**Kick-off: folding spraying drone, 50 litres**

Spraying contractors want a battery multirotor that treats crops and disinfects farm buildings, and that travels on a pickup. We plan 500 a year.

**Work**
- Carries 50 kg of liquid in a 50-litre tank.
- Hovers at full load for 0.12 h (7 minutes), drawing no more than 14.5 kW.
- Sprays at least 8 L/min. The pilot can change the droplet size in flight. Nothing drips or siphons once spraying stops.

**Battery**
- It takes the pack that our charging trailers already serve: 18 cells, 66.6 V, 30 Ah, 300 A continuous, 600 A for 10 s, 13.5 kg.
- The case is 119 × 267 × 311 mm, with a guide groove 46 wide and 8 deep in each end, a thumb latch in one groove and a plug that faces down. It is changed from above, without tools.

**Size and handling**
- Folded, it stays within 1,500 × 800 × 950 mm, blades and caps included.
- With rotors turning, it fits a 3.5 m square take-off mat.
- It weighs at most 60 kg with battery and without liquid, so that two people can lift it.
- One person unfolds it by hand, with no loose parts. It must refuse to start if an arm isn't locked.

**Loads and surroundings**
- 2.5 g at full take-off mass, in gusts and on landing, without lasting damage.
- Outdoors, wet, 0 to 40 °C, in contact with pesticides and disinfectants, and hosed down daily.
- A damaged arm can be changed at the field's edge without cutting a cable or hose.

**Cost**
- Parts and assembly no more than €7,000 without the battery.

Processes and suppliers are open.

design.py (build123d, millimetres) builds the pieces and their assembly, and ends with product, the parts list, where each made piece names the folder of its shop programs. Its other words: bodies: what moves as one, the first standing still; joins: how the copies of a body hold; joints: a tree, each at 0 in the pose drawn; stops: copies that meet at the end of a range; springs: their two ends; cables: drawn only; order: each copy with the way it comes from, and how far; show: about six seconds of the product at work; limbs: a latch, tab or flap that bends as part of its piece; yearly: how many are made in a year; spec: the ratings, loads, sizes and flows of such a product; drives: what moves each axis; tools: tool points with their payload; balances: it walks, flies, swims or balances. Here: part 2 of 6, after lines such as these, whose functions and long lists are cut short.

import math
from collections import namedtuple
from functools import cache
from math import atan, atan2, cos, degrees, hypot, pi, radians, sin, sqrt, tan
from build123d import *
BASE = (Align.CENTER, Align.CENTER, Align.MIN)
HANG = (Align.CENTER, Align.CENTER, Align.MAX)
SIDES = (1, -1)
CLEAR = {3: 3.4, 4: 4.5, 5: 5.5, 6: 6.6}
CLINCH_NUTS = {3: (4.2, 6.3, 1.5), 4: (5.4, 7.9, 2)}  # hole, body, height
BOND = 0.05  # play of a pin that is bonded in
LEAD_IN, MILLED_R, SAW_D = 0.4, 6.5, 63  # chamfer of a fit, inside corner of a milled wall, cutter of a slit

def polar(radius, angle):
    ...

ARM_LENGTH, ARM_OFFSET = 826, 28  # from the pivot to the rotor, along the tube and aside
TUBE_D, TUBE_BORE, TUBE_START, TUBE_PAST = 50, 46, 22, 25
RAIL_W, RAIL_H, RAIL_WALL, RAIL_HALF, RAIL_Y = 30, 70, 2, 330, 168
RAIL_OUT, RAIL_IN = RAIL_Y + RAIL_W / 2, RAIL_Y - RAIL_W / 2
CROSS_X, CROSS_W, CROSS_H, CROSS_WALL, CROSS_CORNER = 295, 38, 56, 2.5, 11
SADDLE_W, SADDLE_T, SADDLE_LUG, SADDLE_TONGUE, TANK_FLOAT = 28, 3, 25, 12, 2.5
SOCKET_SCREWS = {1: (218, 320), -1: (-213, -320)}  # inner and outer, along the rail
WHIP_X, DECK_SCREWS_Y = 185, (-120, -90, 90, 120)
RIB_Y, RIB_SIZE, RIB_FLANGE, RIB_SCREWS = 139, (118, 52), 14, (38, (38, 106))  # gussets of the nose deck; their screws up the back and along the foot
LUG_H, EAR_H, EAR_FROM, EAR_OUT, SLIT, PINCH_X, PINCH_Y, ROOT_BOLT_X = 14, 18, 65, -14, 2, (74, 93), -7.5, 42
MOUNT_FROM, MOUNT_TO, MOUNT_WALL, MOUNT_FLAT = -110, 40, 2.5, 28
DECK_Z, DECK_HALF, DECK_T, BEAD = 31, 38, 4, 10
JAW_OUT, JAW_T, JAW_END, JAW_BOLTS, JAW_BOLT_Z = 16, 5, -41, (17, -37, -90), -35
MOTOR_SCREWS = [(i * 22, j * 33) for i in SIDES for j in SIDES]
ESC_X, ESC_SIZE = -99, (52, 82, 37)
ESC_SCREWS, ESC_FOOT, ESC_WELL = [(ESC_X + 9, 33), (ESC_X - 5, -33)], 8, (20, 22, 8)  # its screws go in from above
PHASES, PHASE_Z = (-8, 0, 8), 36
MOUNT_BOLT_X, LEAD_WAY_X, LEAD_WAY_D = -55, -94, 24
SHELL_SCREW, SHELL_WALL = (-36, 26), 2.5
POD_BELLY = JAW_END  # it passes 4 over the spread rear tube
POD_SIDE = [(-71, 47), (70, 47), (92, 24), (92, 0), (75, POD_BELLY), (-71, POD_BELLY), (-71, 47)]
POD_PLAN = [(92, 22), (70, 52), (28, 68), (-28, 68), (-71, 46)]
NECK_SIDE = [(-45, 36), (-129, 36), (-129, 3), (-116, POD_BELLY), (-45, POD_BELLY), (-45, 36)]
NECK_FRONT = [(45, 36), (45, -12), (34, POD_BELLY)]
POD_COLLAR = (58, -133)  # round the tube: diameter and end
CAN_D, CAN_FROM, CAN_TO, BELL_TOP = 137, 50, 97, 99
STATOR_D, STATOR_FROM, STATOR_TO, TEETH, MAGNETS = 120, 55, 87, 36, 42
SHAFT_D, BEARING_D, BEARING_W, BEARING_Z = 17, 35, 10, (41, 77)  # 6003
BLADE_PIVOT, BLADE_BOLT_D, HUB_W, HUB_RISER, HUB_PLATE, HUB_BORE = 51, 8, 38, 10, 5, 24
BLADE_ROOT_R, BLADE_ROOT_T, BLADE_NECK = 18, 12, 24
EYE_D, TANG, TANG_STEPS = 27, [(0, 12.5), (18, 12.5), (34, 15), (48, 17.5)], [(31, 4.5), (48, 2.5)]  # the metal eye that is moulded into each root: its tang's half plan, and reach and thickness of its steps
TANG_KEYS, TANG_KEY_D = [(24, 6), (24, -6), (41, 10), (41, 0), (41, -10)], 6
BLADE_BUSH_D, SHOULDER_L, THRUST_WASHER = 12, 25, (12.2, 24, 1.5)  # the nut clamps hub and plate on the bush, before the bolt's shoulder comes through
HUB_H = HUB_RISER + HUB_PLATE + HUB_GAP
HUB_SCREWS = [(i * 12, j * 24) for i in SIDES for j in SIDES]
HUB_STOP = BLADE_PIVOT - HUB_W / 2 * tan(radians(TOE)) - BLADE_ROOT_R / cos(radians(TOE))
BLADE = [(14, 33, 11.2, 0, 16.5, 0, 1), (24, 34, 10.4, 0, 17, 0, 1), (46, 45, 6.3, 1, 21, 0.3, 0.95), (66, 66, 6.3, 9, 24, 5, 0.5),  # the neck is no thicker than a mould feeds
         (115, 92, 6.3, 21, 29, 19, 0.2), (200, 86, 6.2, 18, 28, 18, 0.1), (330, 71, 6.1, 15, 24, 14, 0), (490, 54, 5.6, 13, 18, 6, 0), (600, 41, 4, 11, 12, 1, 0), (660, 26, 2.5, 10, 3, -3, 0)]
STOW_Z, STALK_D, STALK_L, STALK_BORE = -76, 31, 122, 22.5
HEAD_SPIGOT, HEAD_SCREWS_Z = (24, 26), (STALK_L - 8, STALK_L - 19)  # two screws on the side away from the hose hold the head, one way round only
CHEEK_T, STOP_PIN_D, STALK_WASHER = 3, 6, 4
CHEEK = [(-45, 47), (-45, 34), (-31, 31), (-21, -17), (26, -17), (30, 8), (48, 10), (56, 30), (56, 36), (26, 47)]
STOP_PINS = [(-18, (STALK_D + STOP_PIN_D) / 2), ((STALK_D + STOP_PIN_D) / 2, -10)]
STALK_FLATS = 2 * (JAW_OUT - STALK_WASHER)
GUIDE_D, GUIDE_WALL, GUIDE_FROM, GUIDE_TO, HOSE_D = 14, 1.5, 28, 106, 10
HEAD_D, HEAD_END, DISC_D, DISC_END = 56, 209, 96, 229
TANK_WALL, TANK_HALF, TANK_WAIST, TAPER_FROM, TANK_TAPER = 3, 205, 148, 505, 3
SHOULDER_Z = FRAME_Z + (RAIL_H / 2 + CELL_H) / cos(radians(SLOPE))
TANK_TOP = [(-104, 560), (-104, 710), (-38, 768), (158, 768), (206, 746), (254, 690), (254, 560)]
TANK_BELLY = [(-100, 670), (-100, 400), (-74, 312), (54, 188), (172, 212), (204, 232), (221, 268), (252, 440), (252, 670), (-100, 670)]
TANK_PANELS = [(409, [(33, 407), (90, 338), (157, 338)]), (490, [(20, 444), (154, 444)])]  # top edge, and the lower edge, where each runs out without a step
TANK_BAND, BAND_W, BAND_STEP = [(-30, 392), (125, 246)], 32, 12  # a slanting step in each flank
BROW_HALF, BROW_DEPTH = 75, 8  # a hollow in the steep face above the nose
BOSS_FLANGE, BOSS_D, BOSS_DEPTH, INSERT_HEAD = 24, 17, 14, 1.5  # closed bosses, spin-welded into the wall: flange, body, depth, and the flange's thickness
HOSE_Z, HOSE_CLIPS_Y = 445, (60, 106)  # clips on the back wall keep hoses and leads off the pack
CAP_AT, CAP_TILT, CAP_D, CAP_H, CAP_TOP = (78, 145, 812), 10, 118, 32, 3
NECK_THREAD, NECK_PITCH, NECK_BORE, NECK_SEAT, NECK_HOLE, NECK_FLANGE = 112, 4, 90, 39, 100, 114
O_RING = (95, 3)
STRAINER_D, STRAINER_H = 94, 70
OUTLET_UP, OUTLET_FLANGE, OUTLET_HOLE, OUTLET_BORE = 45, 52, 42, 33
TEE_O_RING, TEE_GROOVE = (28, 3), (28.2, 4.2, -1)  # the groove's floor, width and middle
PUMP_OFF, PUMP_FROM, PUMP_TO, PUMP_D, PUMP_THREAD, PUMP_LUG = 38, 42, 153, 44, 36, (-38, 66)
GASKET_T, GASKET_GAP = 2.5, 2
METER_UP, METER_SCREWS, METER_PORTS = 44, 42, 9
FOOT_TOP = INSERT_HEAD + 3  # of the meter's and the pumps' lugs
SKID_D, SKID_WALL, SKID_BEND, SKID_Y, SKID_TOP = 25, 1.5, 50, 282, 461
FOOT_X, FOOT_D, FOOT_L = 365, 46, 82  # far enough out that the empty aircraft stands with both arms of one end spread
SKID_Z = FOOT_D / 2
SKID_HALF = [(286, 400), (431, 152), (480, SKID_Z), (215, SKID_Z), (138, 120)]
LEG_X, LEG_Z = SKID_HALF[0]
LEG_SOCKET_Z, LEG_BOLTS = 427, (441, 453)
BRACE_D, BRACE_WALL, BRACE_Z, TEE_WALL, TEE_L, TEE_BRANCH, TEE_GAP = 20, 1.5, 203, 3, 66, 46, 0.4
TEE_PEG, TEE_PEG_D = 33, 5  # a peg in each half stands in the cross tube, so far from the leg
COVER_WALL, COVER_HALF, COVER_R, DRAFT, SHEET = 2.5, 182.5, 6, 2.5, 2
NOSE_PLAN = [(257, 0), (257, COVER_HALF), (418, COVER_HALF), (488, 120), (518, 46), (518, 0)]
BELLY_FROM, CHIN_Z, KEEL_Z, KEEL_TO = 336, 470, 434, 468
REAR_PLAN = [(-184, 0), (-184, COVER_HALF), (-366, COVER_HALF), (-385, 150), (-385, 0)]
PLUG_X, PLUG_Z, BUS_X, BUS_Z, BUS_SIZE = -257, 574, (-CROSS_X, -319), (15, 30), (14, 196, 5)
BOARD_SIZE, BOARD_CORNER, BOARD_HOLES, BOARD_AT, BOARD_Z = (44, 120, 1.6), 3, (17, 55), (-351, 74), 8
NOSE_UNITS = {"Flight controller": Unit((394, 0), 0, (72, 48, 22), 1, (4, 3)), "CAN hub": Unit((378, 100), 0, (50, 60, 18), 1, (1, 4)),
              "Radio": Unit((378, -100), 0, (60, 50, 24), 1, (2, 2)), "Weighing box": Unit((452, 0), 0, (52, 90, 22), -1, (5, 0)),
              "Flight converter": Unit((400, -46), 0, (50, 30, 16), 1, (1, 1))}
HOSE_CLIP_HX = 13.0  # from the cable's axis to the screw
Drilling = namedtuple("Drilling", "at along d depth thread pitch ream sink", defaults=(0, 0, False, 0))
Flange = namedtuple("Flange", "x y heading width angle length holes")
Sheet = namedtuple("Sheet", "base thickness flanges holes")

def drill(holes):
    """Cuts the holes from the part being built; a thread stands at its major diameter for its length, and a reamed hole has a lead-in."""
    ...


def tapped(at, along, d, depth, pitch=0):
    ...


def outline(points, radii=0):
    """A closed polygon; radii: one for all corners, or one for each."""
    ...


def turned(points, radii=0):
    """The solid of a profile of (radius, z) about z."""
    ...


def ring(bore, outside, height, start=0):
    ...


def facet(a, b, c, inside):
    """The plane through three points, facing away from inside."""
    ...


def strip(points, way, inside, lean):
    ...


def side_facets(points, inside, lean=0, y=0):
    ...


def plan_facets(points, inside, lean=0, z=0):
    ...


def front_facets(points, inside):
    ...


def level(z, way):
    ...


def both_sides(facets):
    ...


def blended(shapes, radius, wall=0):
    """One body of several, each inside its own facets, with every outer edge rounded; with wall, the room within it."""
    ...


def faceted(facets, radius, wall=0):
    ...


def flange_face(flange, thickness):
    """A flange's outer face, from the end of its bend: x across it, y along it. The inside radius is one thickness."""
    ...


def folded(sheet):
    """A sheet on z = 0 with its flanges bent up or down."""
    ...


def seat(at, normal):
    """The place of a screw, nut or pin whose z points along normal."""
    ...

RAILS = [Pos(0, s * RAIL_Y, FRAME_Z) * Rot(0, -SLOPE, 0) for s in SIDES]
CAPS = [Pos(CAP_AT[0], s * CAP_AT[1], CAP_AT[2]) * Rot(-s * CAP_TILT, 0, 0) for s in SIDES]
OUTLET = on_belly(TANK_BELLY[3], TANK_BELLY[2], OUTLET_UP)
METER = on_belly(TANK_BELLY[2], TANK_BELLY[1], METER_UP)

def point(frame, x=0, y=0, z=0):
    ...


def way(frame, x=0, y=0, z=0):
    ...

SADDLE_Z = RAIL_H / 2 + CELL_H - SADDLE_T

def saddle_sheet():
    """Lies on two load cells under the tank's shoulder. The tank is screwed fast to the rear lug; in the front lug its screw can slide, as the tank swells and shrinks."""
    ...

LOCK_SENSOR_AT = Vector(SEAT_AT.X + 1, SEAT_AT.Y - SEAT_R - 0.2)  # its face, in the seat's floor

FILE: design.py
def make_arm_tube():
    """Roll-wrapped carbon tube, about the pod's origin."""
    with BuildPart() as part:
        with BuildSketch(Plane.YZ.offset(TUBE_PAST)):
            Circle(TUBE_D / 2)
            Circle(TUBE_BORE / 2, mode=Mode.SUBTRACT)
        extrude(amount=TUBE_START - ARM_LENGTH - TUBE_PAST)
        drill([Drilling((x, 30, 0), (0, -1, 0), CLEAR[5], 60) for x in (ROOT_BOLT_X - ARM_LENGTH, MOUNT_BOLT_X)] + [Drilling((LEAD_WAY_X, 0, 0), (0, 0, 1), LEAD_WAY_D, 30)])
        drill([Drilling((LOCK_SENSOR_AT.X - ARM_LENGTH, 30, 0), (0, -1, 0), CLEAR[5], 60)])  # for the lock sensor, on the left or the right
    return part.part


# ================================================================ Motor pod
MOUNT_HOLES = [Drilling((x, y, DECK_Z), (0, 0, -1), CLEAR[5], BEAD) for x, y in MOTOR_SCREWS] + [tapped((x, y, DECK_Z), (0, 0, -1), 4, BEAD) for x, y in ESC_SCREWS]
MOUNT_HOLES += [Drilling((x, JAW_OUT, JAW_BOLT_Z), (0, -1, 0), CLEAR[5], 2 * JAW_OUT) for x in JAW_BOLTS]
MOUNT_HOLES += [Drilling((MOUNT_BOLT_X, MOUNT_FLAT, 0), (0, -1, 0), CLEAR[5], 2 * MOUNT_FLAT), Drilling((LEAD_WAY_X, 0, DECK_Z), (0, 0, -1), LEAD_WAY_D, 14)]
MOUNT_HOLES += [tapped((SHELL_SCREW[0], s * DECK_HALF, SHELL_SCREW[1]), (0, -s, 0), 4, BEAD) for s in SIDES]
MOUNT_BORE = Drilling((MOUNT_TO, 0, 0), (-1, 0, 0), TUBE_D + 0.05, MOUNT_TO - MOUNT_FROM, ream=True)


def mount_section():
    """A split ring with two jaws, under a deck for motor and controller; the ring is bored to size afterwards."""
    with BuildSketch() as section:
        Circle(TUBE_D / 2 + MOUNT_WALL)
        Rectangle(2 * MOUNT_FLAT, 12)
        with Locations((0, DECK_Z - DECK_T / 2)):
            Rectangle(2 * DECK_HALF - BEAD, DECK_T)
        with Locations((0, DECK_Z - 5)):
            Rectangle(20, 6)
        for s in SIDES:
            with Locations((s * (DECK_HALF - BEAD / 2), DECK_Z - BEAD / 2)):
                RectangleRounded(BEAD, BEAD, 0.5)
            with Locations((s * 21.5, 21)):
                Rectangle(MOUNT_WALL, 16)
            with Locations((s * (JAW_OUT - JAW_T / 2), JAW_END)):
                RectangleRounded(JAW_T, 24, 1, align=(Align.CENTER, Align.MIN))
        Circle((TUBE_D - 0.7) / 2, mode=Mode.SUBTRACT)
        Rectangle(2 * (JAW_OUT - JAW_T), 40, align=(Align.CENTER, Align.MAX), mode=Mode.SUBTRACT)
    return section.sketch


def make_motor_mount():
    with BuildPart() as part:
        extrude(Plane.YZ.offset(MOUNT_FROM) * mount_section(), MOUNT_TO - MOUNT_FROM)
        drill([MOUNT_BORE, MOUNT_BORE._replace(at=(MOUNT_FROM, 0, 0), along=(1, 0, 0), depth=1), *MOUNT_HOLES])
    return part.part


@cache
def pod_body(wall=0):
    """The left half of the pod, running on past its parting at y = 0."""
    mid, neck_mid, behind = (0, 10, 0), (-90, 10, 0), [Plane((0, -12, 0), z_dir=(0, -1, 0))]
    head = side_facets(POD_SIDE, mid, DRAFT) + plan_facets(POD_PLAN, mid) + front_facets([(68, 27), (60, 47)], mid) + front_facets([(68, -17), (42, POD_BELLY)], mid)
    head += [facet(*corners, mid) for corners in (((92, 22, 23), (70, 52, 25), (66, 26, 47)), ((70, 52, 25), (28, 68, 27), (26, 59, 47)), ((-28, 68, 27), (-71, 46, 30), (-26, 60, 47)),
                                                  ((92, 22, 0), (70, 52, -9), (73, 19, POD_BELLY)), ((70, 52, -9), (28, 68, -17), (26, 42, POD_BELLY)), ((-28, 68, -17), (-71, 46, -12), (-26, 42, POD_BELLY)))]
    with BuildPart() as body:
        add(faceted(head + behind, 5, wall))
        add(faceted(side_facets(NECK_SIDE, neck_mid, DRAFT) + front_facets(NECK_FRONT, neck_mid) + behind, 5, wall))
    return body.part


SHELL_WELL = seat((SHELL_SCREW[0], DECK_HALF, SHELL_SCREW[1]), (0, 1, 0))


def pod_form():
    """The outside of the left shell, with the well of its screw."""
    with BuildPart() as form:
        add(pod_body())
        with Locations(seat((POD_COLLAR[1], 0, 0), (1, 0, 0))):
            Cylinder(POD_COLLAR[0] / 2, 16, align=BASE)
        split(bisect_by=Plane((POD_COLLAR[1], 0, 0), z_dir=polar(1, -3)), keep=Keep.TOP)  # draft on the collar's end
        with Locations(SHELL_WELL * Pos(0, 0, SHELL_WALL)):
            Cone(4.3, 5.2, 32, align=BASE, mode=Mode.SUBTRACT)
        split(bisect_by=Plane.XZ, keep=Keep.BOTTOM)
    return form.part


@cache
def make_left_pod_shell():
    with BuildPart() as room:
        add(pod_body(SHELL_WALL))
        with Locations(SHELL_WELL):
            Cone(6, 7, 34, align=BASE, mode=Mode.SUBTRACT)
    with BuildPart() as part:
        add(pod_form())
        add(room.part, mode=Mode.SUBTRACT)
        with Locations(SHELL_WELL):
            Cylinder(CLEAR[4] / 2, 8, mode=Mode.SUBTRACT)
        with BuildSketch(Plane.XY.offset(DECK_Z - 0.5)):  # motor and controller stand out of the top
            Circle(54)
            add(outline([(POD_COLLAR[1], -5), (-20, -5), (-20, 42), (POD_COLLAR[1], 42)]))
        extrude(amount=20, mode=Mode.SUBTRACT)
        with Locations(seat((POD_COLLAR[1], 0, 0), (1, 0, 0))):
            Cylinder(TUBE_D / 2 + 0.5, 24, align=BASE, mode=Mode.SUBTRACT)
        extrude(Plane.XY.offset(-50) * outline([(MOUNT_FROM - 1.5, -5), (65, -5), (64, 21), (MOUNT_FROM - 1, 21)]), 16, mode=Mode.SUBTRACT)  # drain; the jaws and the atomizer hang through it
        extrude(Plane.XZ.offset(2) * outline([(-104, -55), (30, -55), (24, POD_BELLY + 6.5), (-100, POD_BELLY + 6.5)]), 70, dir=(0, 1, 0), taper=1, mode=Mode.SUBTRACT)
        with Locations(*[seat((x, -2, JAW_BOLT_Z - 1), (0, 1, 0)) for x in JAW_BOLTS]):  # the pinch bolts are reached from outside
            Cone(7, 5.6, 70, align=BASE, mode=Mode.SUBTRACT)
    return part.part


def make_right_pod_shell():
    with BuildPart() as part:
        add(mirror(make_left_pod_shell(), Plane.XZ, mode=Mode.PRIVATE))
    return part.part


STATOR_HOLES = [Drilling((x, y, DECK_Z), (0, 0, 1), 5, 12, 12) for x, y in MOTOR_SCREWS]


def make_motor_stator():
    """Base, bearing tube and wound stack of the outrunner."""
    low, high = BEARING_Z
    r = (BEARING_D - 0.02) / 2
    with BuildPart() as part:
        add(turned([(r, DECK_Z), (44, DECK_Z), (44, 40), (52, 44), (52, 49), (22, 49), (22, 68), (44, 68), (44, STATOR_FROM), (48, STATOR_FROM), (48, STATOR_TO), (44, STATOR_TO), (44, 72),
                    (22, 72), (22, high + BEARING_W), (r, high + BEARING_W), (r, high), (r - 2, high), (r - 2, low + BEARING_W), (r, low + BEARING_W)]))
        with BuildSketch(Plane.XY.offset(STATOR_FROM)):
            with PolarLocations(53, TEETH):
                Rectangle(13.6, 6)
        extrude(amount=STATOR_TO - STATOR_FROM)
        add(ring(99, 114, STATOR_TO - STATOR_FROM + 6, STATOR_FROM - 3))  # windings
        drill(STATOR_HOLES)
    return part.part


BELL_HOLES = [Drilling((x, y, BELL_TOP), (0, 0, -1), 5, 12, 12) for x, y in HUB_SCREWS] + [Drilling((0, 0, BEARING_Z[0]), (0, 0, 1), 6, 14, 14)]


def make_motor_bell():
    """Can, magnets, lid and shaft of the outrunner; a pilot on top centres the hub."""
    r, shaft, low, top = CAN_D / 2, (SHAFT_D + 0.01) / 2, BEARING_Z[0], BEARING_Z[1] + BEARING_W
    with BuildPart() as part:
        add(turned([(0, low), (SHAFT_D / 2 - 0.5, low), (shaft, low + 0.5), (shaft, top), (11, top), (11, top + 2), (23, top + 2), (23, 82), (32, 82), (32, 93), (r - 4, 93), (r - 4, CAN_FROM), (r - 0.5, CAN_FROM),
                    (r - 0.5, 90), (r, 90), (r, CAN_TO - 1), (r - 1, CAN_TO), (32, CAN_TO), (32, BELL_TOP), (HUB_BORE / 2 - 0.02, BELL_TOP), (HUB_BORE / 2 - 0.02, BELL_TOP + 3), (HUB_BORE / 2 - 0.5, BELL_TOP + 3.5), (0, BELL_TOP + 3.5)]))
        with BuildSketch(Plane.XY.offset(STATOR_FROM)):
            with PolarLocations(STATOR_D / 2 + 2.8, MAGNETS):
                Rectangle(4.4, 7.5)
        extrude(amount=STATOR_TO - STATOR_FROM)
        with BuildSketch(Plane.XY.offset(90.5)):  # cooling slots in the rim
            with PolarLocations(r - 2, 12, 15):
                Rectangle(10, 16)
        extrude(amount=2.5, mode=Mode.SUBTRACT)
        with Locations((0, 0, 85)), PolarLocations(r - 1, 6), Locations(Rot(0, 90, 0)):  # the screws that hold the can to its lid
            Cylinder(2.5, 1.2, align=BASE)
        with BuildSketch(Plane.XY.offset(90)):
            with PolarLocations(50, 6):
                SlotOverall(26, 9, rotation=90)
        extrude(amount=10, mode=Mode.SUBTRACT)
        drill(BELL_HOLES)
    return part.part


ESC_HOLES = [Drilling((x, y, DECK_Z + ESC_FOOT), (0, 0, up), d, depth) for x, y in ESC_SCREWS for up, d, depth in ((-1, CLEAR[4], ESC_FOOT), (1, 7.6, ESC_SIZE[2]))]
PHASE_SOCKETS = [Drilling((ESC_X + ESC_SIZE[0] / 2, y, PHASE_Z), (-1, 0, 0), 6, 8) for y in PHASES]


def make_motor_controller():
    """A potted, finned case. Its supply and signal leads are potted into a well underneath; the phases plug into three sockets toward the motor."""
    length, width, height = ESC_SIZE
    top = DECK_Z + height
    with BuildPart() as part:
        extrude(Plane.YZ.offset(ESC_X) * outline([(-width / 2, DECK_Z), (width / 2, DECK_Z), (width / 2, top - 12), (width / 2 - 10, top - 7), (10 - width / 2, top - 7), (-width / 2, top - 12)]), length / 2, both=True)
        with BuildSketch(Plane.XY.offset(top - 12)):
            with Locations((ESC_X, 0)), GridLocations(1, 7, 1, 9):
                Rectangle(length - 6, 2)
            with Locations((ESC_X, 0)), GridLocations(length - 16, 1, 2, 1):
                Rectangle(7, width - 8)
        extrude(amount=12)
        with BuildSketch(Plane.YZ.offset(ESC_X - length / 2)):  # end cap
            with Locations((0, DECK_Z + 19)):
                RectangleRounded(width - 8, 22, 5)
        extrude(amount=-12)
        with Locations(Plane((ESC_X - length / 2 - 12, 0, DECK_Z + 19), x_dir=(0, 1, 0), z_dir=(-1, 0, 0))), GridLocations(width - 18, 12, 2, 2):  # its screws
            Cylinder(2.5, 1.5, align=BASE)
        with BuildSketch(Plane.XY.offset(DECK_Z)):
            with Locations((LEAD_WAY_X, 0)):
                RectangleRounded(*ESC_WELL[:2], 4)
        extrude(amount=ESC_WELL[2], mode=Mode.SUBTRACT)
        drill(ESC_HOLES + PHASE_SOCKETS)
    return part.part


# ================================================================ Rotor
def hub_plan():
    with BuildSketch() as plan:
        SlotCenterToCenter(2 * BLADE_PIVOT, HUB_W, rotation=90)
    return plan.sketch


def hub_holes(riser, height):
    return [Drilling((x, y, 0), (0, 0, 1), CLEAR[5], height) for x, y in HUB_SCREWS] + [Drilling((0, s * BLADE_PIVOT, riser), (0, 0, 1), BLADE_BOLT_D + 0.2, HUB_PLATE) for s in SIDES]


HUB_HOLES = hub_holes(HUB_RISER, HUB_H) + [Drilling((0, 0, 0), (0, 0, 1), HUB_BORE, HUB_H, ream=True)]


def make_blade_hub():
    """Lower plate on a riser, with a middle block that stops the folded blades."""
    with BuildPart() as part:
        extrude(Pos(0, 0, HUB_RISER) * hub_plan(), HUB_PLATE)
        Box(HUB_W, 2 * HUB_STOP, HUB_H, align=BASE)
        drill(HUB_HOLES)
    return part.part


def blade_plate_sheet():
    return Sheet(hub_plan(), HUB_PLATE, [], hub_holes(0, HUB_PLATE) + [Drilling((0, 0, 0), (0, 0, 1), 18, HUB_PLATE)])


def make_blade_plate():
    return folded(blade_plate_sheet())


def blade_stations(count=24, growth=1.08):
    """The rows of BLADE at steps that grow toward the tip, on curves that never overshoot them."""
    rates = [[(v - u) / (b[0] - a[0]) for u, v in zip(a, b)] for a, b in zip(BLADE, BLADE[1:])]
    slopes = [rates[0], *([2 * p * q / (p + q) if p * q > 0 else 0 for p, q in zip(a, b)] for a, b in zip(rates, rates[1:])), rates[-1]]
    rows = []
    for i in range(count):
        r = BLADE[0][0] + (BLADE[-1][0] - BLADE[0][0]) * (growth ** i - 1) / (growth ** (count - 1) - 1)
        k = max(k for k in range(len(rates)) if BLADE[k][0] <= r)
        h = BLADE[k + 1][0] - BLADE[k][0]
        t = (r - BLADE[k][0]) / h
        rows.append([(1 + 2 * t) * (1 - t) ** 2 * a + t * (1 - t) ** 2 * h * p + t * t * (3 - 2 * t) * b + t * t * (t - 1) * h * q for a, b, p, q in zip(BLADE[k], BLADE[k + 1], slopes[k], slopes[k + 1])])
    return rows


def chord_point(row, fraction, lift=0):
    r, chord, _, angle, lead, height, _ = row
    return Vector(r, lead - fraction * chord, height - fraction * chord * tan(radians(angle)) + lift)


def aerofoil_sides(row):
    """A cambered section with a thick nose and a thin tail: stiff in torsion, and with its mass close behind its lift, against flutter. Toward the root it fills out to a rounded bar."""
    back, face = [(0, 0), (0, 0.85), (0.15, 1.25), (0.45, 0.25), (1, 0.1), (1, 0)], [(0, 0), (0, -0.6), (0.15, -0.55), (0.35, 0.4), (1, -0.2), (1, 0)]
    bar, full = [(0, 0), (0, 0.7), (0.1, 0.44), (0.9, 0.44), (1, 0.7), (1, 0)], row[6]
    sides = [[chord_point(row, f + (g - f) * full, (lift + (s * rise - lift) * full) * row[2]) for (f, lift), (g, rise) in zip(poles, bar)] for poles, s in zip((back, face), SIDES)]
    return [Edge.make_bezier(*poles) for poles in sides]


def aerofoil(row):
    """Nose, middle and tail of each side."""
    return Wire([side.trim(start, end) for side in aerofoil_sides(row) for start, end in ((0, 0.25), (0.25, 0.6), (0.6, 1))])


def blade_root():
    with BuildSketch() as plan:
        Circle(BLADE_ROOT_R)
        Rectangle(BLADE_NECK, 2 * BLADE_ROOT_R, align=(Align.MIN, Align.CENTER))
        fillet(plan.vertices().group_by(Axis.X)[-1], 8)
    return plan.sketch


@cache
def blade_form():
    """x from the bolt to the tip, the leading edge toward +y. The root runs smoothly into the aerofoil, and is sized for a pull of 5 kN."""
    with BuildPart() as form:
        extrude(blade_root(), BLADE_ROOT_T / 2, both=True, taper=2)
        fillet(form.edges().group_by(Axis.Z)[0] + form.edges().group_by(Axis.Z)[-1], 2.5)
        add(Solid.make_loft([aerofoil(row) for row in blade_stations()]))
    return form.part


EYE_HOLES = [Drilling((0, 0, BLADE_ROOT_T / 2), (0, 0, -1), BLADE_BUSH_D + 0.05, BLADE_ROOT_T, ream=True)]
EYE_HOLES += [Drilling((x, y, TANG_STEPS[0][1] / 2), (0, 0, -1), TANG_KEY_D, TANG_STEPS[0][1]) for x, y in TANG_KEYS]


def tang_plan():
    """The eye and its dovetail."""
    with BuildSketch() as plan:
        Circle(EYE_D / 2)
        add(outline(TANG + [(x, -y) for x, y in TANG[::-1]], [0, 20, 0, 3, 3, 0, 20, 0]))
        fillet(plan.vertices().filter_by(lambda v: 0 < v.X < EYE_D / 2 and abs(hypot(v.X, v.Y) - EYE_D / 2) < 0.01), 8.5)
    return plan.face()


def insert_form(holes):
    with BuildPart() as part:
        for reach, thickness in TANG_STEPS:
            Box(reach, 2 * BLADE_ROOT_R, thickness, align=(Align.MIN, Align.CENTER, Align.CENTER))
        extrude(tang_plan(), BLADE_ROOT_T, both=True, mode=Mode.INTERSECT)
        Cylinder(EYE_D / 2, BLADE_ROOT_T)
        drill(holes)
    return part.part


def make_blade_insert():
    """Takes the blade's pull to the bush: the nylon is keyed behind the dovetail and through its holes, and loops round the eye."""
    return insert_form(EYE_HOLES)


@cache
def make_anticlockwise_blade():
    with BuildPart() as part:
        add(blade_form())
        add(insert_form(EYE_HOLES[1:]), mode=Mode.SUBTRACT)
    return part.part


def make_clockwise_blade():
    with BuildPart() as part:
        add(mirror(make_anticlockwise_blade(), Plane.XZ, mode=Mode.PRIVATE))
    return part.part


# ================================================================ Atomizer
def cheek_sheet():
    holes = [Drilling((x, JAW_BOLT_Z - STOW_Z, CHEEK_T), (0, 0, -1), CLEAR[5], CHEEK_T) for x in JAW_BOLTS[:2]] + [Drilling((0, 0, CHEEK_T), (0, 0, -1), 6.2, CHEEK_T)]
    return Sheet(outline(CHEEK, [3, 3, 3, 12, 5, 4, 3, 2, 2, 3]), CHEEK_T, [], holes + [Drilling((x, z, CHEEK_T), (0, 0, -1), STOP_PIN_D + BOND, CHEEK_T, ream=True) for x, z in STOP_PINS])


def make_atomizer_cheek():
    return folded(cheek_sheet())


STALK_BORE_L, STALK_FLAT_END, STALK_DOME, STALK_SEAT = 90, 24, 10, HEAD_SPIGOT[1] + 2
STALK_HOLES = [Drilling((0, STALK_D / 2, 0), (0, -1, 0), 6.1, STALK_D), *(Drilling((STALK_D / 2, 0, z), (-1, 0, 0), CLEAR[4], (STALK_D - STALK_BORE) / 2, sink=9.2) for z in HEAD_SCREWS_Z)]


def make_atomizer_stalk():
    r, seat_r = STALK_D / 2, HEAD_SPIGOT[0] / 2
    with BuildPart() as part:
        add(turned([(0, -r), (r, -r), (r, STALK_L), (seat_r + LEAD_IN, STALK_L), (seat_r, STALK_L - LEAD_IN), (seat_r, STALK_L - STALK_SEAT), (STALK_BORE / 2, STALK_L - STALK_SEAT),
                    (STALK_BORE / 2, STALK_L - STALK_BORE_L), (0, STALK_L - STALK_BORE_L)], [0, STALK_DOME]))
        for s in SIDES:
            with Locations((0, s * (STALK_FLATS / 2 + 5), STALK_FLAT_END)):
                Box(STALK_D, 10, 50, align=HANG, mode=Mode.SUBTRACT)
        drill(STALK_HOLES)
    return part.part


def make_hose_guide():
    return ring(GUIDE_D - 2 * GUIDE_WALL, GUIDE_D, GUIDE_TO - GUIDE_FROM)


HEAD_INLET, HEAD_SOCKET, FEED_BLOCK, HEAD_SEAMS = (-38, 162), (-17.5, 10.5, 136), (28, 18, 29), (160, 187)
FEED_Z, FEED_OUT = 179, -12  # the passage from the valve's port to the disc
VALVE_THREAD, VALVE_HOSE, VALVE_SEAT, VALVE_CAGE, VALVE_LIFT = 14, (-14, -5), -2, (10, 12.5), 3  # along the flow, from the port's mouth
VALVE_PORT = Drilling((HEAD_INLET[0], 0, HEAD_INLET[1]), (0, 0, 1), VALVE_THREAD, 20, 14.5, 1)
HEAD_HOLES = [Drilling((HEAD_SPIGOT[0] / 2, 0, z), (-1, 0, 0), 4, 11, 11) for z in HEAD_SCREWS_Z]


def make_atomizer_head():
    """Potted motor with its feed; the liquid comes through the drip valve and leaves beside the shaft onto the disc. A socket on each side suits it to either arm."""
    r, spigot, end = HEAD_D / 2, (HEAD_SPIGOT[0] - 0.04) / 2, STALK_L - HEAD_SPIGOT[1]
    with BuildPart() as part:
        add(turned([(0, end), (spigot - 0.6, end), (spigot, end + 1), (spigot, STALK_L), (STALK_D / 2 + 1, STALK_L), (19, 130), (r, 142), (r, 176), (r - 2, 176), (r - 2, 199), (20, 203), (20, HEAD_END),
                    (4.05, HEAD_END), (4.05, 150), (0, 150)], [0, 0, 0, 0, 0, 6, 10]))
        for z, seam in zip(HEAD_SEAMS, (r, r - 2)):
            add(ring(2 * seam - 1.2, 2 * r + 2, 1, z), mode=Mode.SUBTRACT)
        rib = Plane.XZ * outline([(STALK_D / 2, STALK_L + 2), (19, STALK_L + 2), (r - 1, 136), (r - 1, 150), (STALK_D / 2, 150)])
        for angle in range(45, 360, 90):
            extrude(Rot(0, 0, angle) * rib, 1.2, both=True)
        with Locations((HEAD_INLET[0] - FEED_BLOCK[1] / 2, 0, HEAD_INLET[1])):
            Box(*FEED_BLOCK, align=(Align.MIN, Align.CENTER, Align.MIN))
        drill([VALVE_PORT, Drilling((HEAD_INLET[0], 0, FEED_Z), (1, 0, 0), 5, FEED_OUT - HEAD_INLET[0]), Drilling((FEED_OUT, 0, HEAD_END), (0, 0, -1), 6, HEAD_END - FEED_Z + 3), *HEAD_HOLES])
        drill([Drilling((HEAD_SOCKET[0], s * HEAD_SOCKET[1], HEAD_SOCKET[2]), (0, 0, -1), 6, 12) for s in SIDES])
    return part.part


def make_drip_valve():
    """In-line check valve, with the flow along z: the hose's socket, the seat, and a cage with four windows that guides the poppet and seats its spring."""
    (mouth, floor), (start, end), r, room = VALVE_HOSE, VALVE_CAGE, VALVE_THREAD / 2, 5.75
    with BuildPart() as part:
        add(turned([(HOSE_D / 2, mouth), (r, mouth), (r, mouth + 3), (r + 1, mouth + 3), (r + 1, 0), (r, 0), (r, end), (1.55, end), (1.55, start), (room, start), (room, VALVE_SEAT),
                    (2.5, VALVE_SEAT), (2.5, floor), (HOSE_D / 2, floor)]))
        with Locations((0, 0, start)), PolarLocations(4, 4):
            Cylinder(1.5, end - start, align=BASE, mode=Mode.SUBTRACT)
    return part.part


def make_valve_poppet():
    """Lies behind the seat, so that the pump lifts it, at 0.2 bar (0.39 N of spring); the full tank stands 0.05 bar over the disc"""
    face, shoulder = VALVE_SEAT - 0.2, VALVE_CAGE[0] - VALVE_LIFT
    return turned([(0, face), (3.4, face), (3.4, face + 2), (2.2, face + 2), (2.2, shoulder), (1.5, shoulder), (1.5, VALVE_CAGE[1]), (0, VALVE_CAGE[1])])


def make_atomizer_disc():
    r, start = DISC_D / 2, HEAD_END + 1
    with BuildPart() as part:
        add(turned([(0, 150), (4, 150), (4, start + 11), (r - 14, start + 11), (r - 14, start + 13), (r, start + 13), (r, start + 15), (30, start + 15), (27, DISC_END), (0, DISC_END)]))
        add(turned([(22, start), (r - 8, start + 3), (r, start + 11), (r - 2, start + 11), (r - 9, start + 5), (22, start + 2)]))
        with BuildSketch(Plane.XY.offset(start + 4)):  # vanes
            with PolarLocations(r - 16, 12):
                Rectangle(14, 1.5)
        extrude(amount=10)
    return part.part


# ================================================================ Tank
def on_flank(x, z, inward=0):
    return (x, TANK_WAIST - (TAPER_FROM - z) * tan(radians(TANK_TAPER)) - inward, z)


def sunk_panel(top, edge, wall):
    """The body that sinks a panel into the tank's flank; its floor is upright, so that it leaves the mould."""
    floor, (x0, _), (x1, low) = [on_flank(*corner)[:2] for corner in edge], edge[0], edge[-1]
    mid, corners = ((x0 + x1) / 2, TANK_WAIST + 10, low), [(x0, top), (x1, top), (x1, low - 25), (x0, low - 25), (x0, top)]
    facets = side_facets(corners, mid, -45, on_flank(0, top)[1]) + plan_facets(floor, mid) + [Plane((0, TANK_WAIST + 14, 0), z_dir=(0, 1, 0))]
    return faceted(facets, 6, -wall)


def brow_hollow(wall):
    high, low = (Vector(x, 0, z) for x, z in TANK_TOP[4:6])
    corners = [end + Vector(0, s * BROW_HALF, 0) for end, s in ((high * 2 - low, 1), (low * 2 - high, 1), (low * 2 - high, -1), (high * 2 - low, -1))]
    mid, out = (high + low) / 2, facet(*corners[:3], (0, 0, 0)).z_dir
    return faceted(strip(corners + corners[:1], out, mid, -45) + [Plane(mid - out * BROW_DEPTH, z_dir=-out), Plane(mid + out * 20, z_dir=out)], 6, -wall)


def tank_belly(wall):
    """A wide body that ends in the slanting step, and a narrower one that runs on to the sump."""
    low, (a, b) = (80, 0, 400), (Vector(on_flank(*corner)) for corner in TANK_BAND)
    walls = side_facets(TANK_BELLY, low) + plan_facets([(-100, 126), (-48, TANK_WAIST)], low) + plan_facets([(176, TANK_WAIST), (252, 114)], low) + [facet(on_flank(186, 318), b, (200, 100, 230), low)]
    step = facet(a, b, a + (b - a).normalized().cross(Vector(0, -1, 0)) * BAND_W - Vector(0, BAND_STEP, 0), low)
    wide = front_facets([(TANK_WAIST, 670), (TANK_WAIST, TAPER_FROM), on_flank(0, 200)[1:]], low) + [step]
    narrow = front_facets([on_flank(0, z, BAND_STEP)[1:] for z in (TAPER_FROM, 200)], low) + [level(450, 1)]
    return blended([both_sides(flanks + walls) for flanks in (wide, narrow)], 10, wall)


@cache
def tank_body(wall=0):
    top = (80, 0, 680)
    shoulder = Plane((0, 0, SHOULDER_Z), z_dir=way(RAILS[0], z=-1))
    upper = side_facets(TANK_TOP, top) + [shoulder] + front_facets([(TANK_HALF, 600), (TANK_HALF, 718), (158, 749), (85, 768)], top)
    upper += plan_facets([(-104, 183), (-74, TANK_HALF)], top) + plan_facets([(205, TANK_HALF), (254, 184)], top)
    upper += [facet(*corners, top) for corners in (((-104, 160, 700), (-14, 150, 755), (-74, 205, 696)), ((254, 160, 682), (172, 150, 751), (205, 205, 694)), ((-104, 184, 576), (254, 184, 612), (-104, 205, 598)))]
    channel = front_facets([(60, 782), (28, 756), (-28, 756), (-60, 782)], (0, 0, 790)) + [level(830, 1)] + plan_facets([(-150, 90), (-150, -90), (300, -90), (300, 90), (-150, 90)], top)
    with BuildPart() as body:
        add(faceted(both_sides(upper), 9, wall))
        add(tank_belly(wall))
        fillet(body.edges(Select.NEW), 4 + wall)
        add([faceted(channel, 8, -wall), brow_hollow(wall)], mode=Mode.SUBTRACT)
        r, z = NECK_FLANGE / 2 + 3 - wall * 0.82, -NECK_SEAT - wall
        add([cap * turned([(0, z), (r, z), (r + (z + 90) * tan(radians(CAP_TILT + 1)), -90), (0, -90)], [0, 6 - wall, 0, 0]) for cap in CAPS])
        fillet(body.edges(Select.NEW), 3 + wall)
        panels = [sunk_panel(*panel, wall) for panel in TANK_PANELS]
        add(panels + [panel.mirror(Plane.XZ) for panel in panels], mode=Mode.SUBTRACT)
    return body.part


def on_saddle(lug, behind):
    """Where the screws of the rear (0) or front (1) lugs go into the tank: z outward."""
    face = flange_face(saddle_sheet().flanges[lug], SADDLE_T).location
    return [rail_at * Pos(0, 0, SADDLE_Z) * face * Pos(0, SADDLE_LUG - 7, -SADDLE_T - behind) for rail_at in RAILS]


CLIP_INSERTS = [Plane((TANK_BELLY[1][0], s * y, HOSE_Z - HOSE_CLIP_HX), x_dir=(0, 0, -1), z_dir=(-1, 0, 0)).location for s in SIDES for y in HOSE_CLIPS_Y]

TANK_INSERTS = [METER * Pos(0, s * METER_SCREWS) for s in SIDES] + [OUTLET * Pos(PUMP_LUG[0], s * PUMP_LUG[1]) for s in SIDES] + CLIP_INSERTS
SADDLE_INSERTS = on_saddle(0, INSERT_HEAD) + on_saddle(1, INSERT_HEAD + TANK_FLOAT)
PORTS = [*((cap * Pos(0, 0, -NECK_SEAT), NECK_HOLE) for cap in CAPS), (OUTLET, OUTLET_HOLE)]
TANK_HOLES = [Drilling(tuple(at.position), tuple(way(at, z=-1)), d, TANK_WALL + 2) for at, d in PORTS + [(at, BOSS_D) for at in TANK_INSERTS + SADDLE_INSERTS]]


def make_tank():
    with BuildPart() as part:
        add(tank_body())
        add(tank_body(TANK_WALL), mode=Mode.SUBTRACT)
        drill(TANK_HOLES)
    return part.part


def neck_profile():
    """Spin-welded onto the tank; z = 0 at the cap's top. Its rim holds the strainer and an O-ring 95 x 3."""
    r, top, groove, relief = NECK_THREAD / 2, -CAP_TOP, O_RING[0] / 2 + O_RING[1] + 0.2, -CAP_H + 5
    return [(NECK_BORE / 2, -NECK_SEAT - 5), (NECK_HOLE / 2, -NECK_SEAT - 5), (NECK_HOLE / 2, -NECK_SEAT), (NECK_FLANGE / 2, -NECK_SEAT), (NECK_FLANGE / 2, -CAP_H - 1), (r - 3, -CAP_H - 1), (r - 3, relief),
            (r, relief), (r, top - 12), (r - 3, top - 9), (r - 3, top), (groove, top), (groove, top - 2.3), (NECK_BORE / 2, top - 2.3)]


def make_filler_neck():
    return turned(neck_profile())


def cap_form():
    """The cap's outside: four grip lugs round the skirt, four knobs on top."""
    r = CAP_D / 2
    with BuildPart() as form:
        add(turned([(0, -CAP_H), (r, -CAP_H), (r - 0.8, 0), (0, 0)], [0, 0, 3, 0]))
        with BuildSketch(Plane.XY.offset(-CAP_H)):
            with PolarLocations(r - 0.2, 4), GridLocations(1, 6.2, 1, 3):  # each lug is three ribs
                RectangleRounded(5, 3.6, 1)
        extrude(amount=CAP_H - 4, taper=1)
        with BuildSketch():
            with PolarLocations(r - 12, 4, 45):
                SlotOverall(16, 4.5)
        extrude(amount=5, taper=5)
    return form.part


CAP_VENT, CAP_THREAD_L, CAP_CORE = 12, 22, 107.3


def make_tank_cap():
    with BuildPart() as part:
        add(cap_form())
        drill([Drilling((0, 0, -CAP_H), (0, 0, 1), d, depth) for d, depth in ((NECK_THREAD, CAP_THREAD_L), (CAP_CORE, CAP_H - CAP_TOP), (CAP_VENT, CAP_H))])
    return part.part


def make_cap_vent():
    r = CAP_VENT / 2
    with BuildPart() as part:
        with BuildSketch():
            RectangleRounded(28, 28, 5)
        extrude(amount=2.5, taper=20)
        add(turned([(0, -9), (r - 1, -9), (r + 0.7, -CAP_TOP - 1), (r + 0.7, -CAP_TOP), (r, -CAP_TOP), (r, 0), (0, 0)]))
        Cylinder(2, 20, mode=Mode.SUBTRACT)
    return part.part


def make_strainer():
    r, top = NECK_BORE / 2 - 1, -CAP_TOP - 0.3
    with BuildPart() as part:
        add(turned([(r - 2, top), (STRAINER_D / 2 - 0.2, top), (STRAINER_D / 2 - 0.2, top - 2), (r, top - 2), (r - 7, -STRAINER_H), (0, -STRAINER_H), (0, 2 - STRAINER_H), (r - 9, 2 - STRAINER_H)]))
        for z in (-24, -50):
            with Locations((0, 0, z)), PolarLocations(r - 4, 8):
                Box(16, 24, 21, mode=Mode.SUBTRACT)
    return part.part


OUTLET_PROFILE = [(OUTLET_BORE / 2, -9), (OUTLET_HOLE / 2, -9), (OUTLET_HOLE / 2, 0), (OUTLET_FLANGE / 2, 0), (OUTLET_FLANGE / 2, 5), (OUTLET_FLANGE / 2 - 1, 6), (OUTLET_BORE / 2 + 0.8, 6), (OUTLET_BORE / 2, 3.5)]


def make_tank_outlet():
    return turned(OUTLET_PROFILE)


def make_filter_tee():
    """In the outlet's frame: a filter bowl with a knurled cap, and a threaded branch to each pump. Its spigot seals at any angle; the pumps' lugs hold it in."""
    r, (floor, width, middle) = (OUTLET_BORE - 0.1) / 2, TEE_GROOVE
    groove = [(r, middle - width / 2), (floor / 2, middle - width / 2), (floor / 2, middle + width / 2), (r, middle + width / 2)]
    with BuildPart() as part:
        add(turned([(0, -8), (r - 1, -8), (r, -6), *groove, (r, 7), (24, 7), (24, 16), (21, 16), (21, 56), (25, 56), (25, 68), (22, 70), (0, 70)]))
        with Locations((0, 0, 62)), PolarLocations(25, 12):
            Box(3, 4, 11)
        with Locations((0, 0, 70)), PolarLocations(0, 2, angular_range=180):  # the cap's grip ribs
            Box(42, 3, 3, align=BASE)
        with Locations(Pos(0, 0, PUMP_OFF) * Rot(90, 0, 0)):
            Cylinder(20, 2 * PUMP_FROM - 12)
            Cylinder(PUMP_THREAD / 2, 2 * PUMP_FROM + 20)
            Cylinder(9, 2 * PUMP_FROM + 20, mode=Mode.SUBTRACT)
        drill([Drilling((0, 0, -8), (0, 0, 1), 22, 68)])
    return part.part


PUMP_PORT, PUMP_SOCKET = (-34, 126, PUMP_OFF + 30), (6 - PUMP_D / 2, 100, PUMP_OFF)


def pump(side):
    """Magnet-drive pump in the outlet's frame: collar nut, volute, potted motor, and a duct to the hose fitting."""
    axis = Plane((0, 0, PUMP_OFF), z_dir=(0, side, 0))
    r, duct = PUMP_D / 2, PUMP_PORT[2]
    with BuildPart() as part:
        add(axis * turned([(PUMP_THREAD / 2, PUMP_FROM - 2), (26, PUMP_FROM - 2), (26, 56), (21, 56), (21, 60), (27, 60), (27, 84), (r, 86), (r, 132), (r + 2, 132), (r + 2, 140), (r, 140), (r, PUMP_TO), (0, PUMP_TO),
                           (0, 112), (12.05, 112), (12.05, 80), (21, 80), (21, 65), (9, 65), (9, PUMP_FROM + 10 + GASKET_GAP), (PUMP_THREAD / 2, PUMP_FROM + 10 + GASKET_GAP)], [0] * 12 + [3] + [0] * 9))
        with Locations(axis.offset(48)), PolarLocations(26, 12):
            Box(2.5, 4, 14)
        with Locations(axis.offset(136)), PolarLocations(r + 2, 4, 45):  # the motor cap's screw bosses
            Cylinder(3, 10)
        with Locations(Plane((0, side * 64, duct), z_dir=(0, side, 0))):
            Cylinder(8, PUMP_PORT[1] - 56, align=BASE)
        with Locations((0, side * 72, duct - 4)):
            Box(14, 14, 9)
        with Locations(Plane((0, side * PUMP_PORT[1], duct), z_dir=(-1, 0, 0))):
            Cylinder(7, 24, align=BASE)
            with Locations((0, 0, 20)):
                Cylinder(9, -PUMP_PORT[0] - 20, align=BASE)
        extrude(Plane.XZ.offset(-side * PUMP_LUG[1]) * outline([(PUMP_LUG[0] - 7, INSERT_HEAD), (-14, INSERT_HEAD), (-8, 14), (-20, 22), (-26, FOOT_TOP), (PUMP_LUG[0] - 7, FOOT_TOP)]), 6, both=True)
        drill([Drilling((0, side * 72, PUMP_OFF), (0, 0, 1), 8, duct - PUMP_OFF), Drilling((0, side * 67, duct), (0, side, 0), 9, PUMP_PORT[1] - 62), Drilling((0, side * PUMP_PORT[1], duct), (-1, 0, 0), 8, 40),
               Drilling((PUMP_LUG[0], side * PUMP_LUG[1], 0), (0, 0, 1), CLEAR[4], 5), Drilling((PUMP_SOCKET[0], side * PUMP_SOCKET[1], PUMP_OFF), (-1, 0, 0), 8, 8)])
    return part.part


def make_impeller():
    """Vanes on a magnet rotor, along z."""
    with BuildPart() as part:
        add(turned([(0, 76), (20, 76), (20, 79), (12, 79), (12, 112), (0, 112)]))
        with BuildSketch(Plane.XY.offset(66)):
            with PolarLocations(14, 6):
                Rectangle(11, 2, rotation=30)
        extrude(amount=10)
    return part.part


def make_flow_meter():
    """Two turbine chambers side by side, each with a hose fitting at both ends."""
    with BuildPart() as part:
        with BuildSketch(Plane.XY.offset(INSERT_HEAD)):
            SlotCenterToCenter(2 * METER_SCREWS, 14, rotation=90)
        extrude(amount=FOOT_TOP - INSERT_HEAD)
        for s in SIDES:
            with Locations((0, s * 19, INSERT_HEAD)):
                Cylinder(17, 18 - INSERT_HEAD, align=BASE)
            with Locations(Pos(0, s * METER_PORTS, 10) * Rot(0, 90, 0)):
                Cylinder(6.5, 60)
                with Locations((0, 0, 34), (0, 0, -28)):
                    Cylinder(8.5, 14)
        drill([Drilling((-40, s * METER_PORTS, 10), (1, 0, 0), 7, 90) for s in SIDES] + [Drilling((0, s * METER_SCREWS, 0), (0, 0, 1), CLEAR[4], 5) for s in SIDES])
    return part.part


# ================================================================ Landing gear
def skid_points():
    """Corners of the left hoop's centre line; below the stubs it lies in one leaning plane."""
    half = [Vector(LEG_X, RAIL_Y, SKID_TOP)] + [Vector(x, SKID_Y - (z - SKID_Z) * (SKID_Y - RAIL_Y) / (LEG_Z - SKID_Z), z) for x, z in SKID_HALF]
    return half + [Vector(-p.X, p.Y, p.Z) for p in half[::-1]]


SKID_HOLES = [Drilling((e * LEG_X, RAIL_Y + SKID_D / 2, z), (0, -1, 0), CLEAR[4], SKID_D) for e in SIDES for z in LEG_BOLTS]


def make_skid():
    with BuildPart() as part:
        with BuildLine() as path:
            FilletPolyline(*skid_points(), radius=SKID_BEND)
        with BuildSketch(Plane(skid_points()[0], z_dir=(0, 0, -1))):
            Circle(SKID_D / 2)
            Circle(SKID_D / 2 - SKID_WALL, mode=Mode.SUBTRACT)
        sweep(path=path.wire())
        drill(SKID_HOLES)
    return part.part


def foot_profile():
    r, half, bore = FOOT_D / 2, FOOT_L / 2, SKID_D / 2 - 0.5
    end = [(bore, half), (r - 2, half), (r, half - 2), (r, 17), (r - 3, 16), (r - 3, 12), (r, 11)]
    return end + [(x, -z) for x, z in end[::-1]]


def make_foot():
    return turned(foot_profile())


def under_rail(end, along, down=0):
    """A point under the rail, in a leg socket's coordinates: the leg's axis is z, its mouth at z = 0."""
    at = point(RAILS[0], along, 0, -RAIL_H / 2 - down)
    return (at.X - end * LEG_X, at.Z - LEG_SOCKET_Z)


SOCKET_FLANGE = 8


def socket_holes(end):
    up = tuple(way(RAILS[0], z=1))
    feet = [under_rail(end, x, SOCKET_FLANGE) for x in SOCKET_SCREWS[end]]
    return [Drilling((0, 0, 0), (0, 0, 1), SKID_D + 0.25, SKID_TOP - LEG_SOCKET_Z, ream=True), *(Drilling((x, 0, z), up, CLEAR[6], SOCKET_FLANGE) for x, z in feet),
            *(Drilling((0, RAIL_W / 2, z - LEG_SOCKET_Z), (0, -1, 0), CLEAR[4], RAIL_W) for z in LEG_BOLTS)]


SOCKET_WINDOW = [(-41, 44), (8, 44), (8, 92), (-41, 86)]


def leg_socket(end):
    """A gusseted block under the rail; the gusset points to the aircraft's middle."""
    inner, outer = (x - end * i * 8 for x, i in zip(SOCKET_SCREWS[end], SIDES))

    def flange(x):
        (x0, z0), (x1, z1) = under_rail(end, outer, SOCKET_FLANGE), under_rail(end, inner, SOCKET_FLANGE)
        return (x, z0 + (x - x0) * (z1 - z0) / (x1 - x0))

    gusset = [flange(-48), (-48, 42)] if end > 0 else [flange(50)]
    points = [(-end * 14, 0), (end * 15, 0), flange(end * 15), under_rail(end, outer, SOCKET_FLANGE), under_rail(end, outer), under_rail(end, inner), under_rail(end, inner, SOCKET_FLANGE), *gusset]
    with BuildPart() as part:
        extrude(Plane.XZ * outline(points, [0, 0, 4.5, 0, 0, 0, 0, 4.5, 8][:len(points)]), RAIL_W / 2, both=True)
        if end > 0:
            extrude(Plane.XZ * outline(SOCKET_WINDOW, 6), RAIL_W / 2, both=True, mode=Mode.SUBTRACT)
        drill(socket_holes(end))
    return part.part


def make_front_leg_socket():
    return leg_socket(1)


def make_rear_leg_socket():
    return leg_socket(-1)


LEG_WAY = (skid_points()[1] - skid_points()[2]).normalized()
BRACE_AT = skid_points()[2] + LEG_WAY * (BRACE_Z - SKID_HALF[1][1]) / LEG_WAY.Z
BRACE_HALF = round(BRACE_AT.Y - SKID_D / 2 - 4)
TEE_ANGLE = LEG_WAY.get_angle(Vector(0, -1, 0))
TEE_SCREWS = [polar(20 / sin(radians(a / 2)), start + a / 2) for start, a in ((0, TEE_ANGLE), (TEE_ANGLE, 180 - TEE_ANGLE))]


BRACE_HOLES = [Drilling((BRACE_D / 2, 0, s * (BRACE_AT.Y - TEE_PEG)), (-1, 0, 0), TEE_PEG_D + 0.5, BRACE_D) for s in SIDES]


def make_cross_tube():
    with BuildPart() as part:
        add(ring(BRACE_D - 2 * BRACE_WALL, BRACE_D, 2 * BRACE_HALF, -BRACE_HALF))
        drill(BRACE_HOLES)
    return part.part


def tee_tubes(grow, longer=0):
    with BuildPart() as tubes:
        with Locations(Rot(0, 90, 0)):
            Cylinder(SKID_D / 2 + grow, TEE_L + 2 * longer)
        with Locations(Plane((0, 0, 0), x_dir=(0, 0, 1), z_dir=polar(1, TEE_ANGLE))):
            Cylinder(BRACE_D / 2 + grow, TEE_BRANCH + longer, align=BASE)
    return tubes.part


def tee_form(side):
    """Outside of one half of the clamp: x up the leg, the branch toward +y, parted at z = 0."""
    with BuildPart() as form:
        add(tee_tubes(TEE_WALL))
        web = outline([(TEE_L / 2 - 1, 0), (TEE_L / 2 - 1, 24), polar(TEE_BRANCH - 1, TEE_ANGLE), (-22, 27), (1 - TEE_L / 2, 0)], [0, 4, 0, 6, 0])
        extrude(web, TEE_WALL + TEE_GAP, both=True, taper=1)
        with Locations(*[Pos(at) * Rot(90 - 90 * side, 0, 0) for at in TEE_SCREWS]):
            Cone(4.2, 4, 5 if side > 0 else 12, align=BASE)
        for end in (Vector(TEE_L / 2, 0), Vector(-TEE_L / 2, 0), polar(TEE_BRANCH, TEE_ANGLE)):
            split(bisect_by=Plane(end, z_dir=end.normalized() + Vector(0, 0, side * tan(radians(3)))), keep=Keep.BOTTOM)
        split(bisect_by=Plane.XY.offset(side * TEE_GAP), keep=Keep.TOP if side > 0 else Keep.BOTTOM)
    return form.part


def tee_half(side):
    with BuildPart() as part:
        add(tee_form(side))
        add(tee_tubes(0, 2), mode=Mode.SUBTRACT)
        with Locations(*TEE_SCREWS):
            Cone(*((2.1, 1.9) if side > 0 else (1.3, 1.6)), 25, mode=Mode.SUBTRACT)
        with Locations(Pos(polar(TEE_PEG, TEE_ANGLE)) * Rot(90 - 90 * side, 0, 0) * Pos(0, 0, BRACE_D / 2 - 2.5)):
            Cone(TEE_PEG_D / 2 - 0.1, TEE_PEG_D / 2 + 0.1, 3, align=BASE)
    return part.part


def make_tee_cap():
    return tee_half(1)


def make_tee_body():
    return tee_half(-1)


# ================================================================ Covers and decks
TAB_INSET, TAB_SCREW, DRAIN_D = COVER_WALL + 2 * SHEET + 0.1, 8, 5  # the decks and their tabs, and the drains of belly and tray


def tab(plan, edge, fraction, up, side, screw=TAB_SCREW):
    """A tab of a deck that lies against a cover's wall, at that fraction of one edge of its plan."""
    a, b = (Vector(x, side * y) for x, y in plan[edge:edge + 2])
    out = (b - a).normalized().cross(Vector(0, 0, 1))
    out = out if out.dot(a - Vector(plan[2][0] * 0.9, 0)) > 0 else -out
    at = a + (b - a) * fraction - out * TAB_INSET
    return Flange(at.X, at.Y, degrees(atan2(out.Y, out.X)), 16, up * (90 + DRAFT), screw + 6, [(0, screw, CLINCH_NUTS[3][0])])


NOSE_TABS = [tab(NOSE_PLAN, edge, fraction, up, s, screw) for edge, fraction, up, screw in ((1, 0.64, 1, 18), (2, 0.3, 1, 8), (1, 0.85, -1, 18), (3, 0.5, -1, 8)) for s in SIDES]
REAR_TABS = [tab(REAR_PLAN, edge, fraction, up, s) for edge, fraction, up in ((1, 0.92, 1), (3, 0.23, 1), (3, 0.1, -1), (3, 0.36, -1)) for s in SIDES]


def unit_holes(size):
    return [Drilling((i * (size[0] / 2 - 10), i * (size[1] / 2 - 6), 0), (0, 0, 1), 3, 8, 8) for i in SIDES]


def unit_frame(unit):
    """Where a unit stands, in its deck's coordinates."""
    return Pos(*unit.middle, SHEET * (unit.up > 0)) * Rot(0, 0, unit.heading) * Rot(90 - 90 * unit.up, 0, 0)


def unit_screws(frame, size):
    return [tuple(point(frame, *hole.at))[:2] for hole in unit_holes(size)]


def deck_hole(x, y, d):
    return Drilling((x, y, SHEET), (0, 0, -1), d, SHEET)


def deck_base(plan, rail_end, start):
    """A cover's plan less room for the tabs, cut back to lie between the rails and to begin at start."""
    end = 1 if start > 0 else -1
    with BuildSketch() as base:
        add(outline(plan[1:-1] + [(x, -y) for x, y in plan[-2:0:-1]]))
        offset(amount=-TAB_INSET, kind=Kind.INTERSECTION)
        half = [(start, RAIL_IN - 4), (rail_end, RAIL_IN - 4), (rail_end, 200), (end * 600, 200)]
        add(outline(half + [(x, -y) for x, y in half[::-1]], [4, 3, 0, 0, 0, 0, 3, 4]), mode=Mode.INTERSECT)
    return base.sketch


RIB_FEET = [(CROSS_X + CROSS_W / 2 + x, s * RIB_Y) for s in SIDES for x in RIB_SCREWS[1]]


def nose_deck_sheet():
    with BuildSketch() as base:
        add(deck_base(NOSE_PLAN, BELLY_FROM + 5, CROSS_X - CROSS_W / 2))
        with Locations((350, 46), (350, -46)):  # cable ways
            RectangleRounded(40, 24, 10, mode=Mode.SUBTRACT)
        with Locations((440, 88), (440, -88)):
            Circle(24, mode=Mode.SUBTRACT)
    holes = [deck_hole(CROSS_X, y, CLEAR[4]) for y in DECK_SCREWS_Y] + [deck_hole(*at, CLEAR[3]) for unit in NOSE_UNITS.values() for at in unit_screws(unit_frame(unit), unit.size)]
    return Sheet(base.sketch, SHEET, NOSE_TABS, holes + [deck_hole(*at, CLINCH_NUTS[4][0]) for at in RIB_FEET])


def make_nose_deck():
    return folded(nose_deck_sheet())


def deck_rib_sheet():
    """Ties the nose deck to the cross member's front; x forward and y up from the corner between the two."""
    (length, height), (up, along), bend, half = RIB_SIZE, RIB_SCREWS, 2 * SHEET, RIB_FLANGE / 2
    foot, back = (20 + length) / 2, (24 + height) / 2
    flanges = [Flange(foot, bend, -90, length - 20, 90, RIB_FLANGE, [(x - foot, half, CLEAR[4]) for x in along]), Flange(bend, back, 180, height - 24, 90, RIB_FLANGE, [(back - up, half, CLEAR[4])])]
    return Sheet(outline([(bend, 16), (16, bend), (length, bend), (length, 14), (20, height), (bend, height)], [0, 0, 0, 4, 6, 0]), SHEET, flanges, [])


def make_deck_rib():
    return folded(deck_rib_sheet())


PLUG_SCREWS = [(PLUG_X, s * 32) for s in SIDES]
BOARD_POSTS = [(BOARD_AT[0] + i * BOARD_HOLES[0], s * BOARD_AT[1] + j * BOARD_HOLES[1]) for s in SIDES for i in SIDES for j in SIDES]
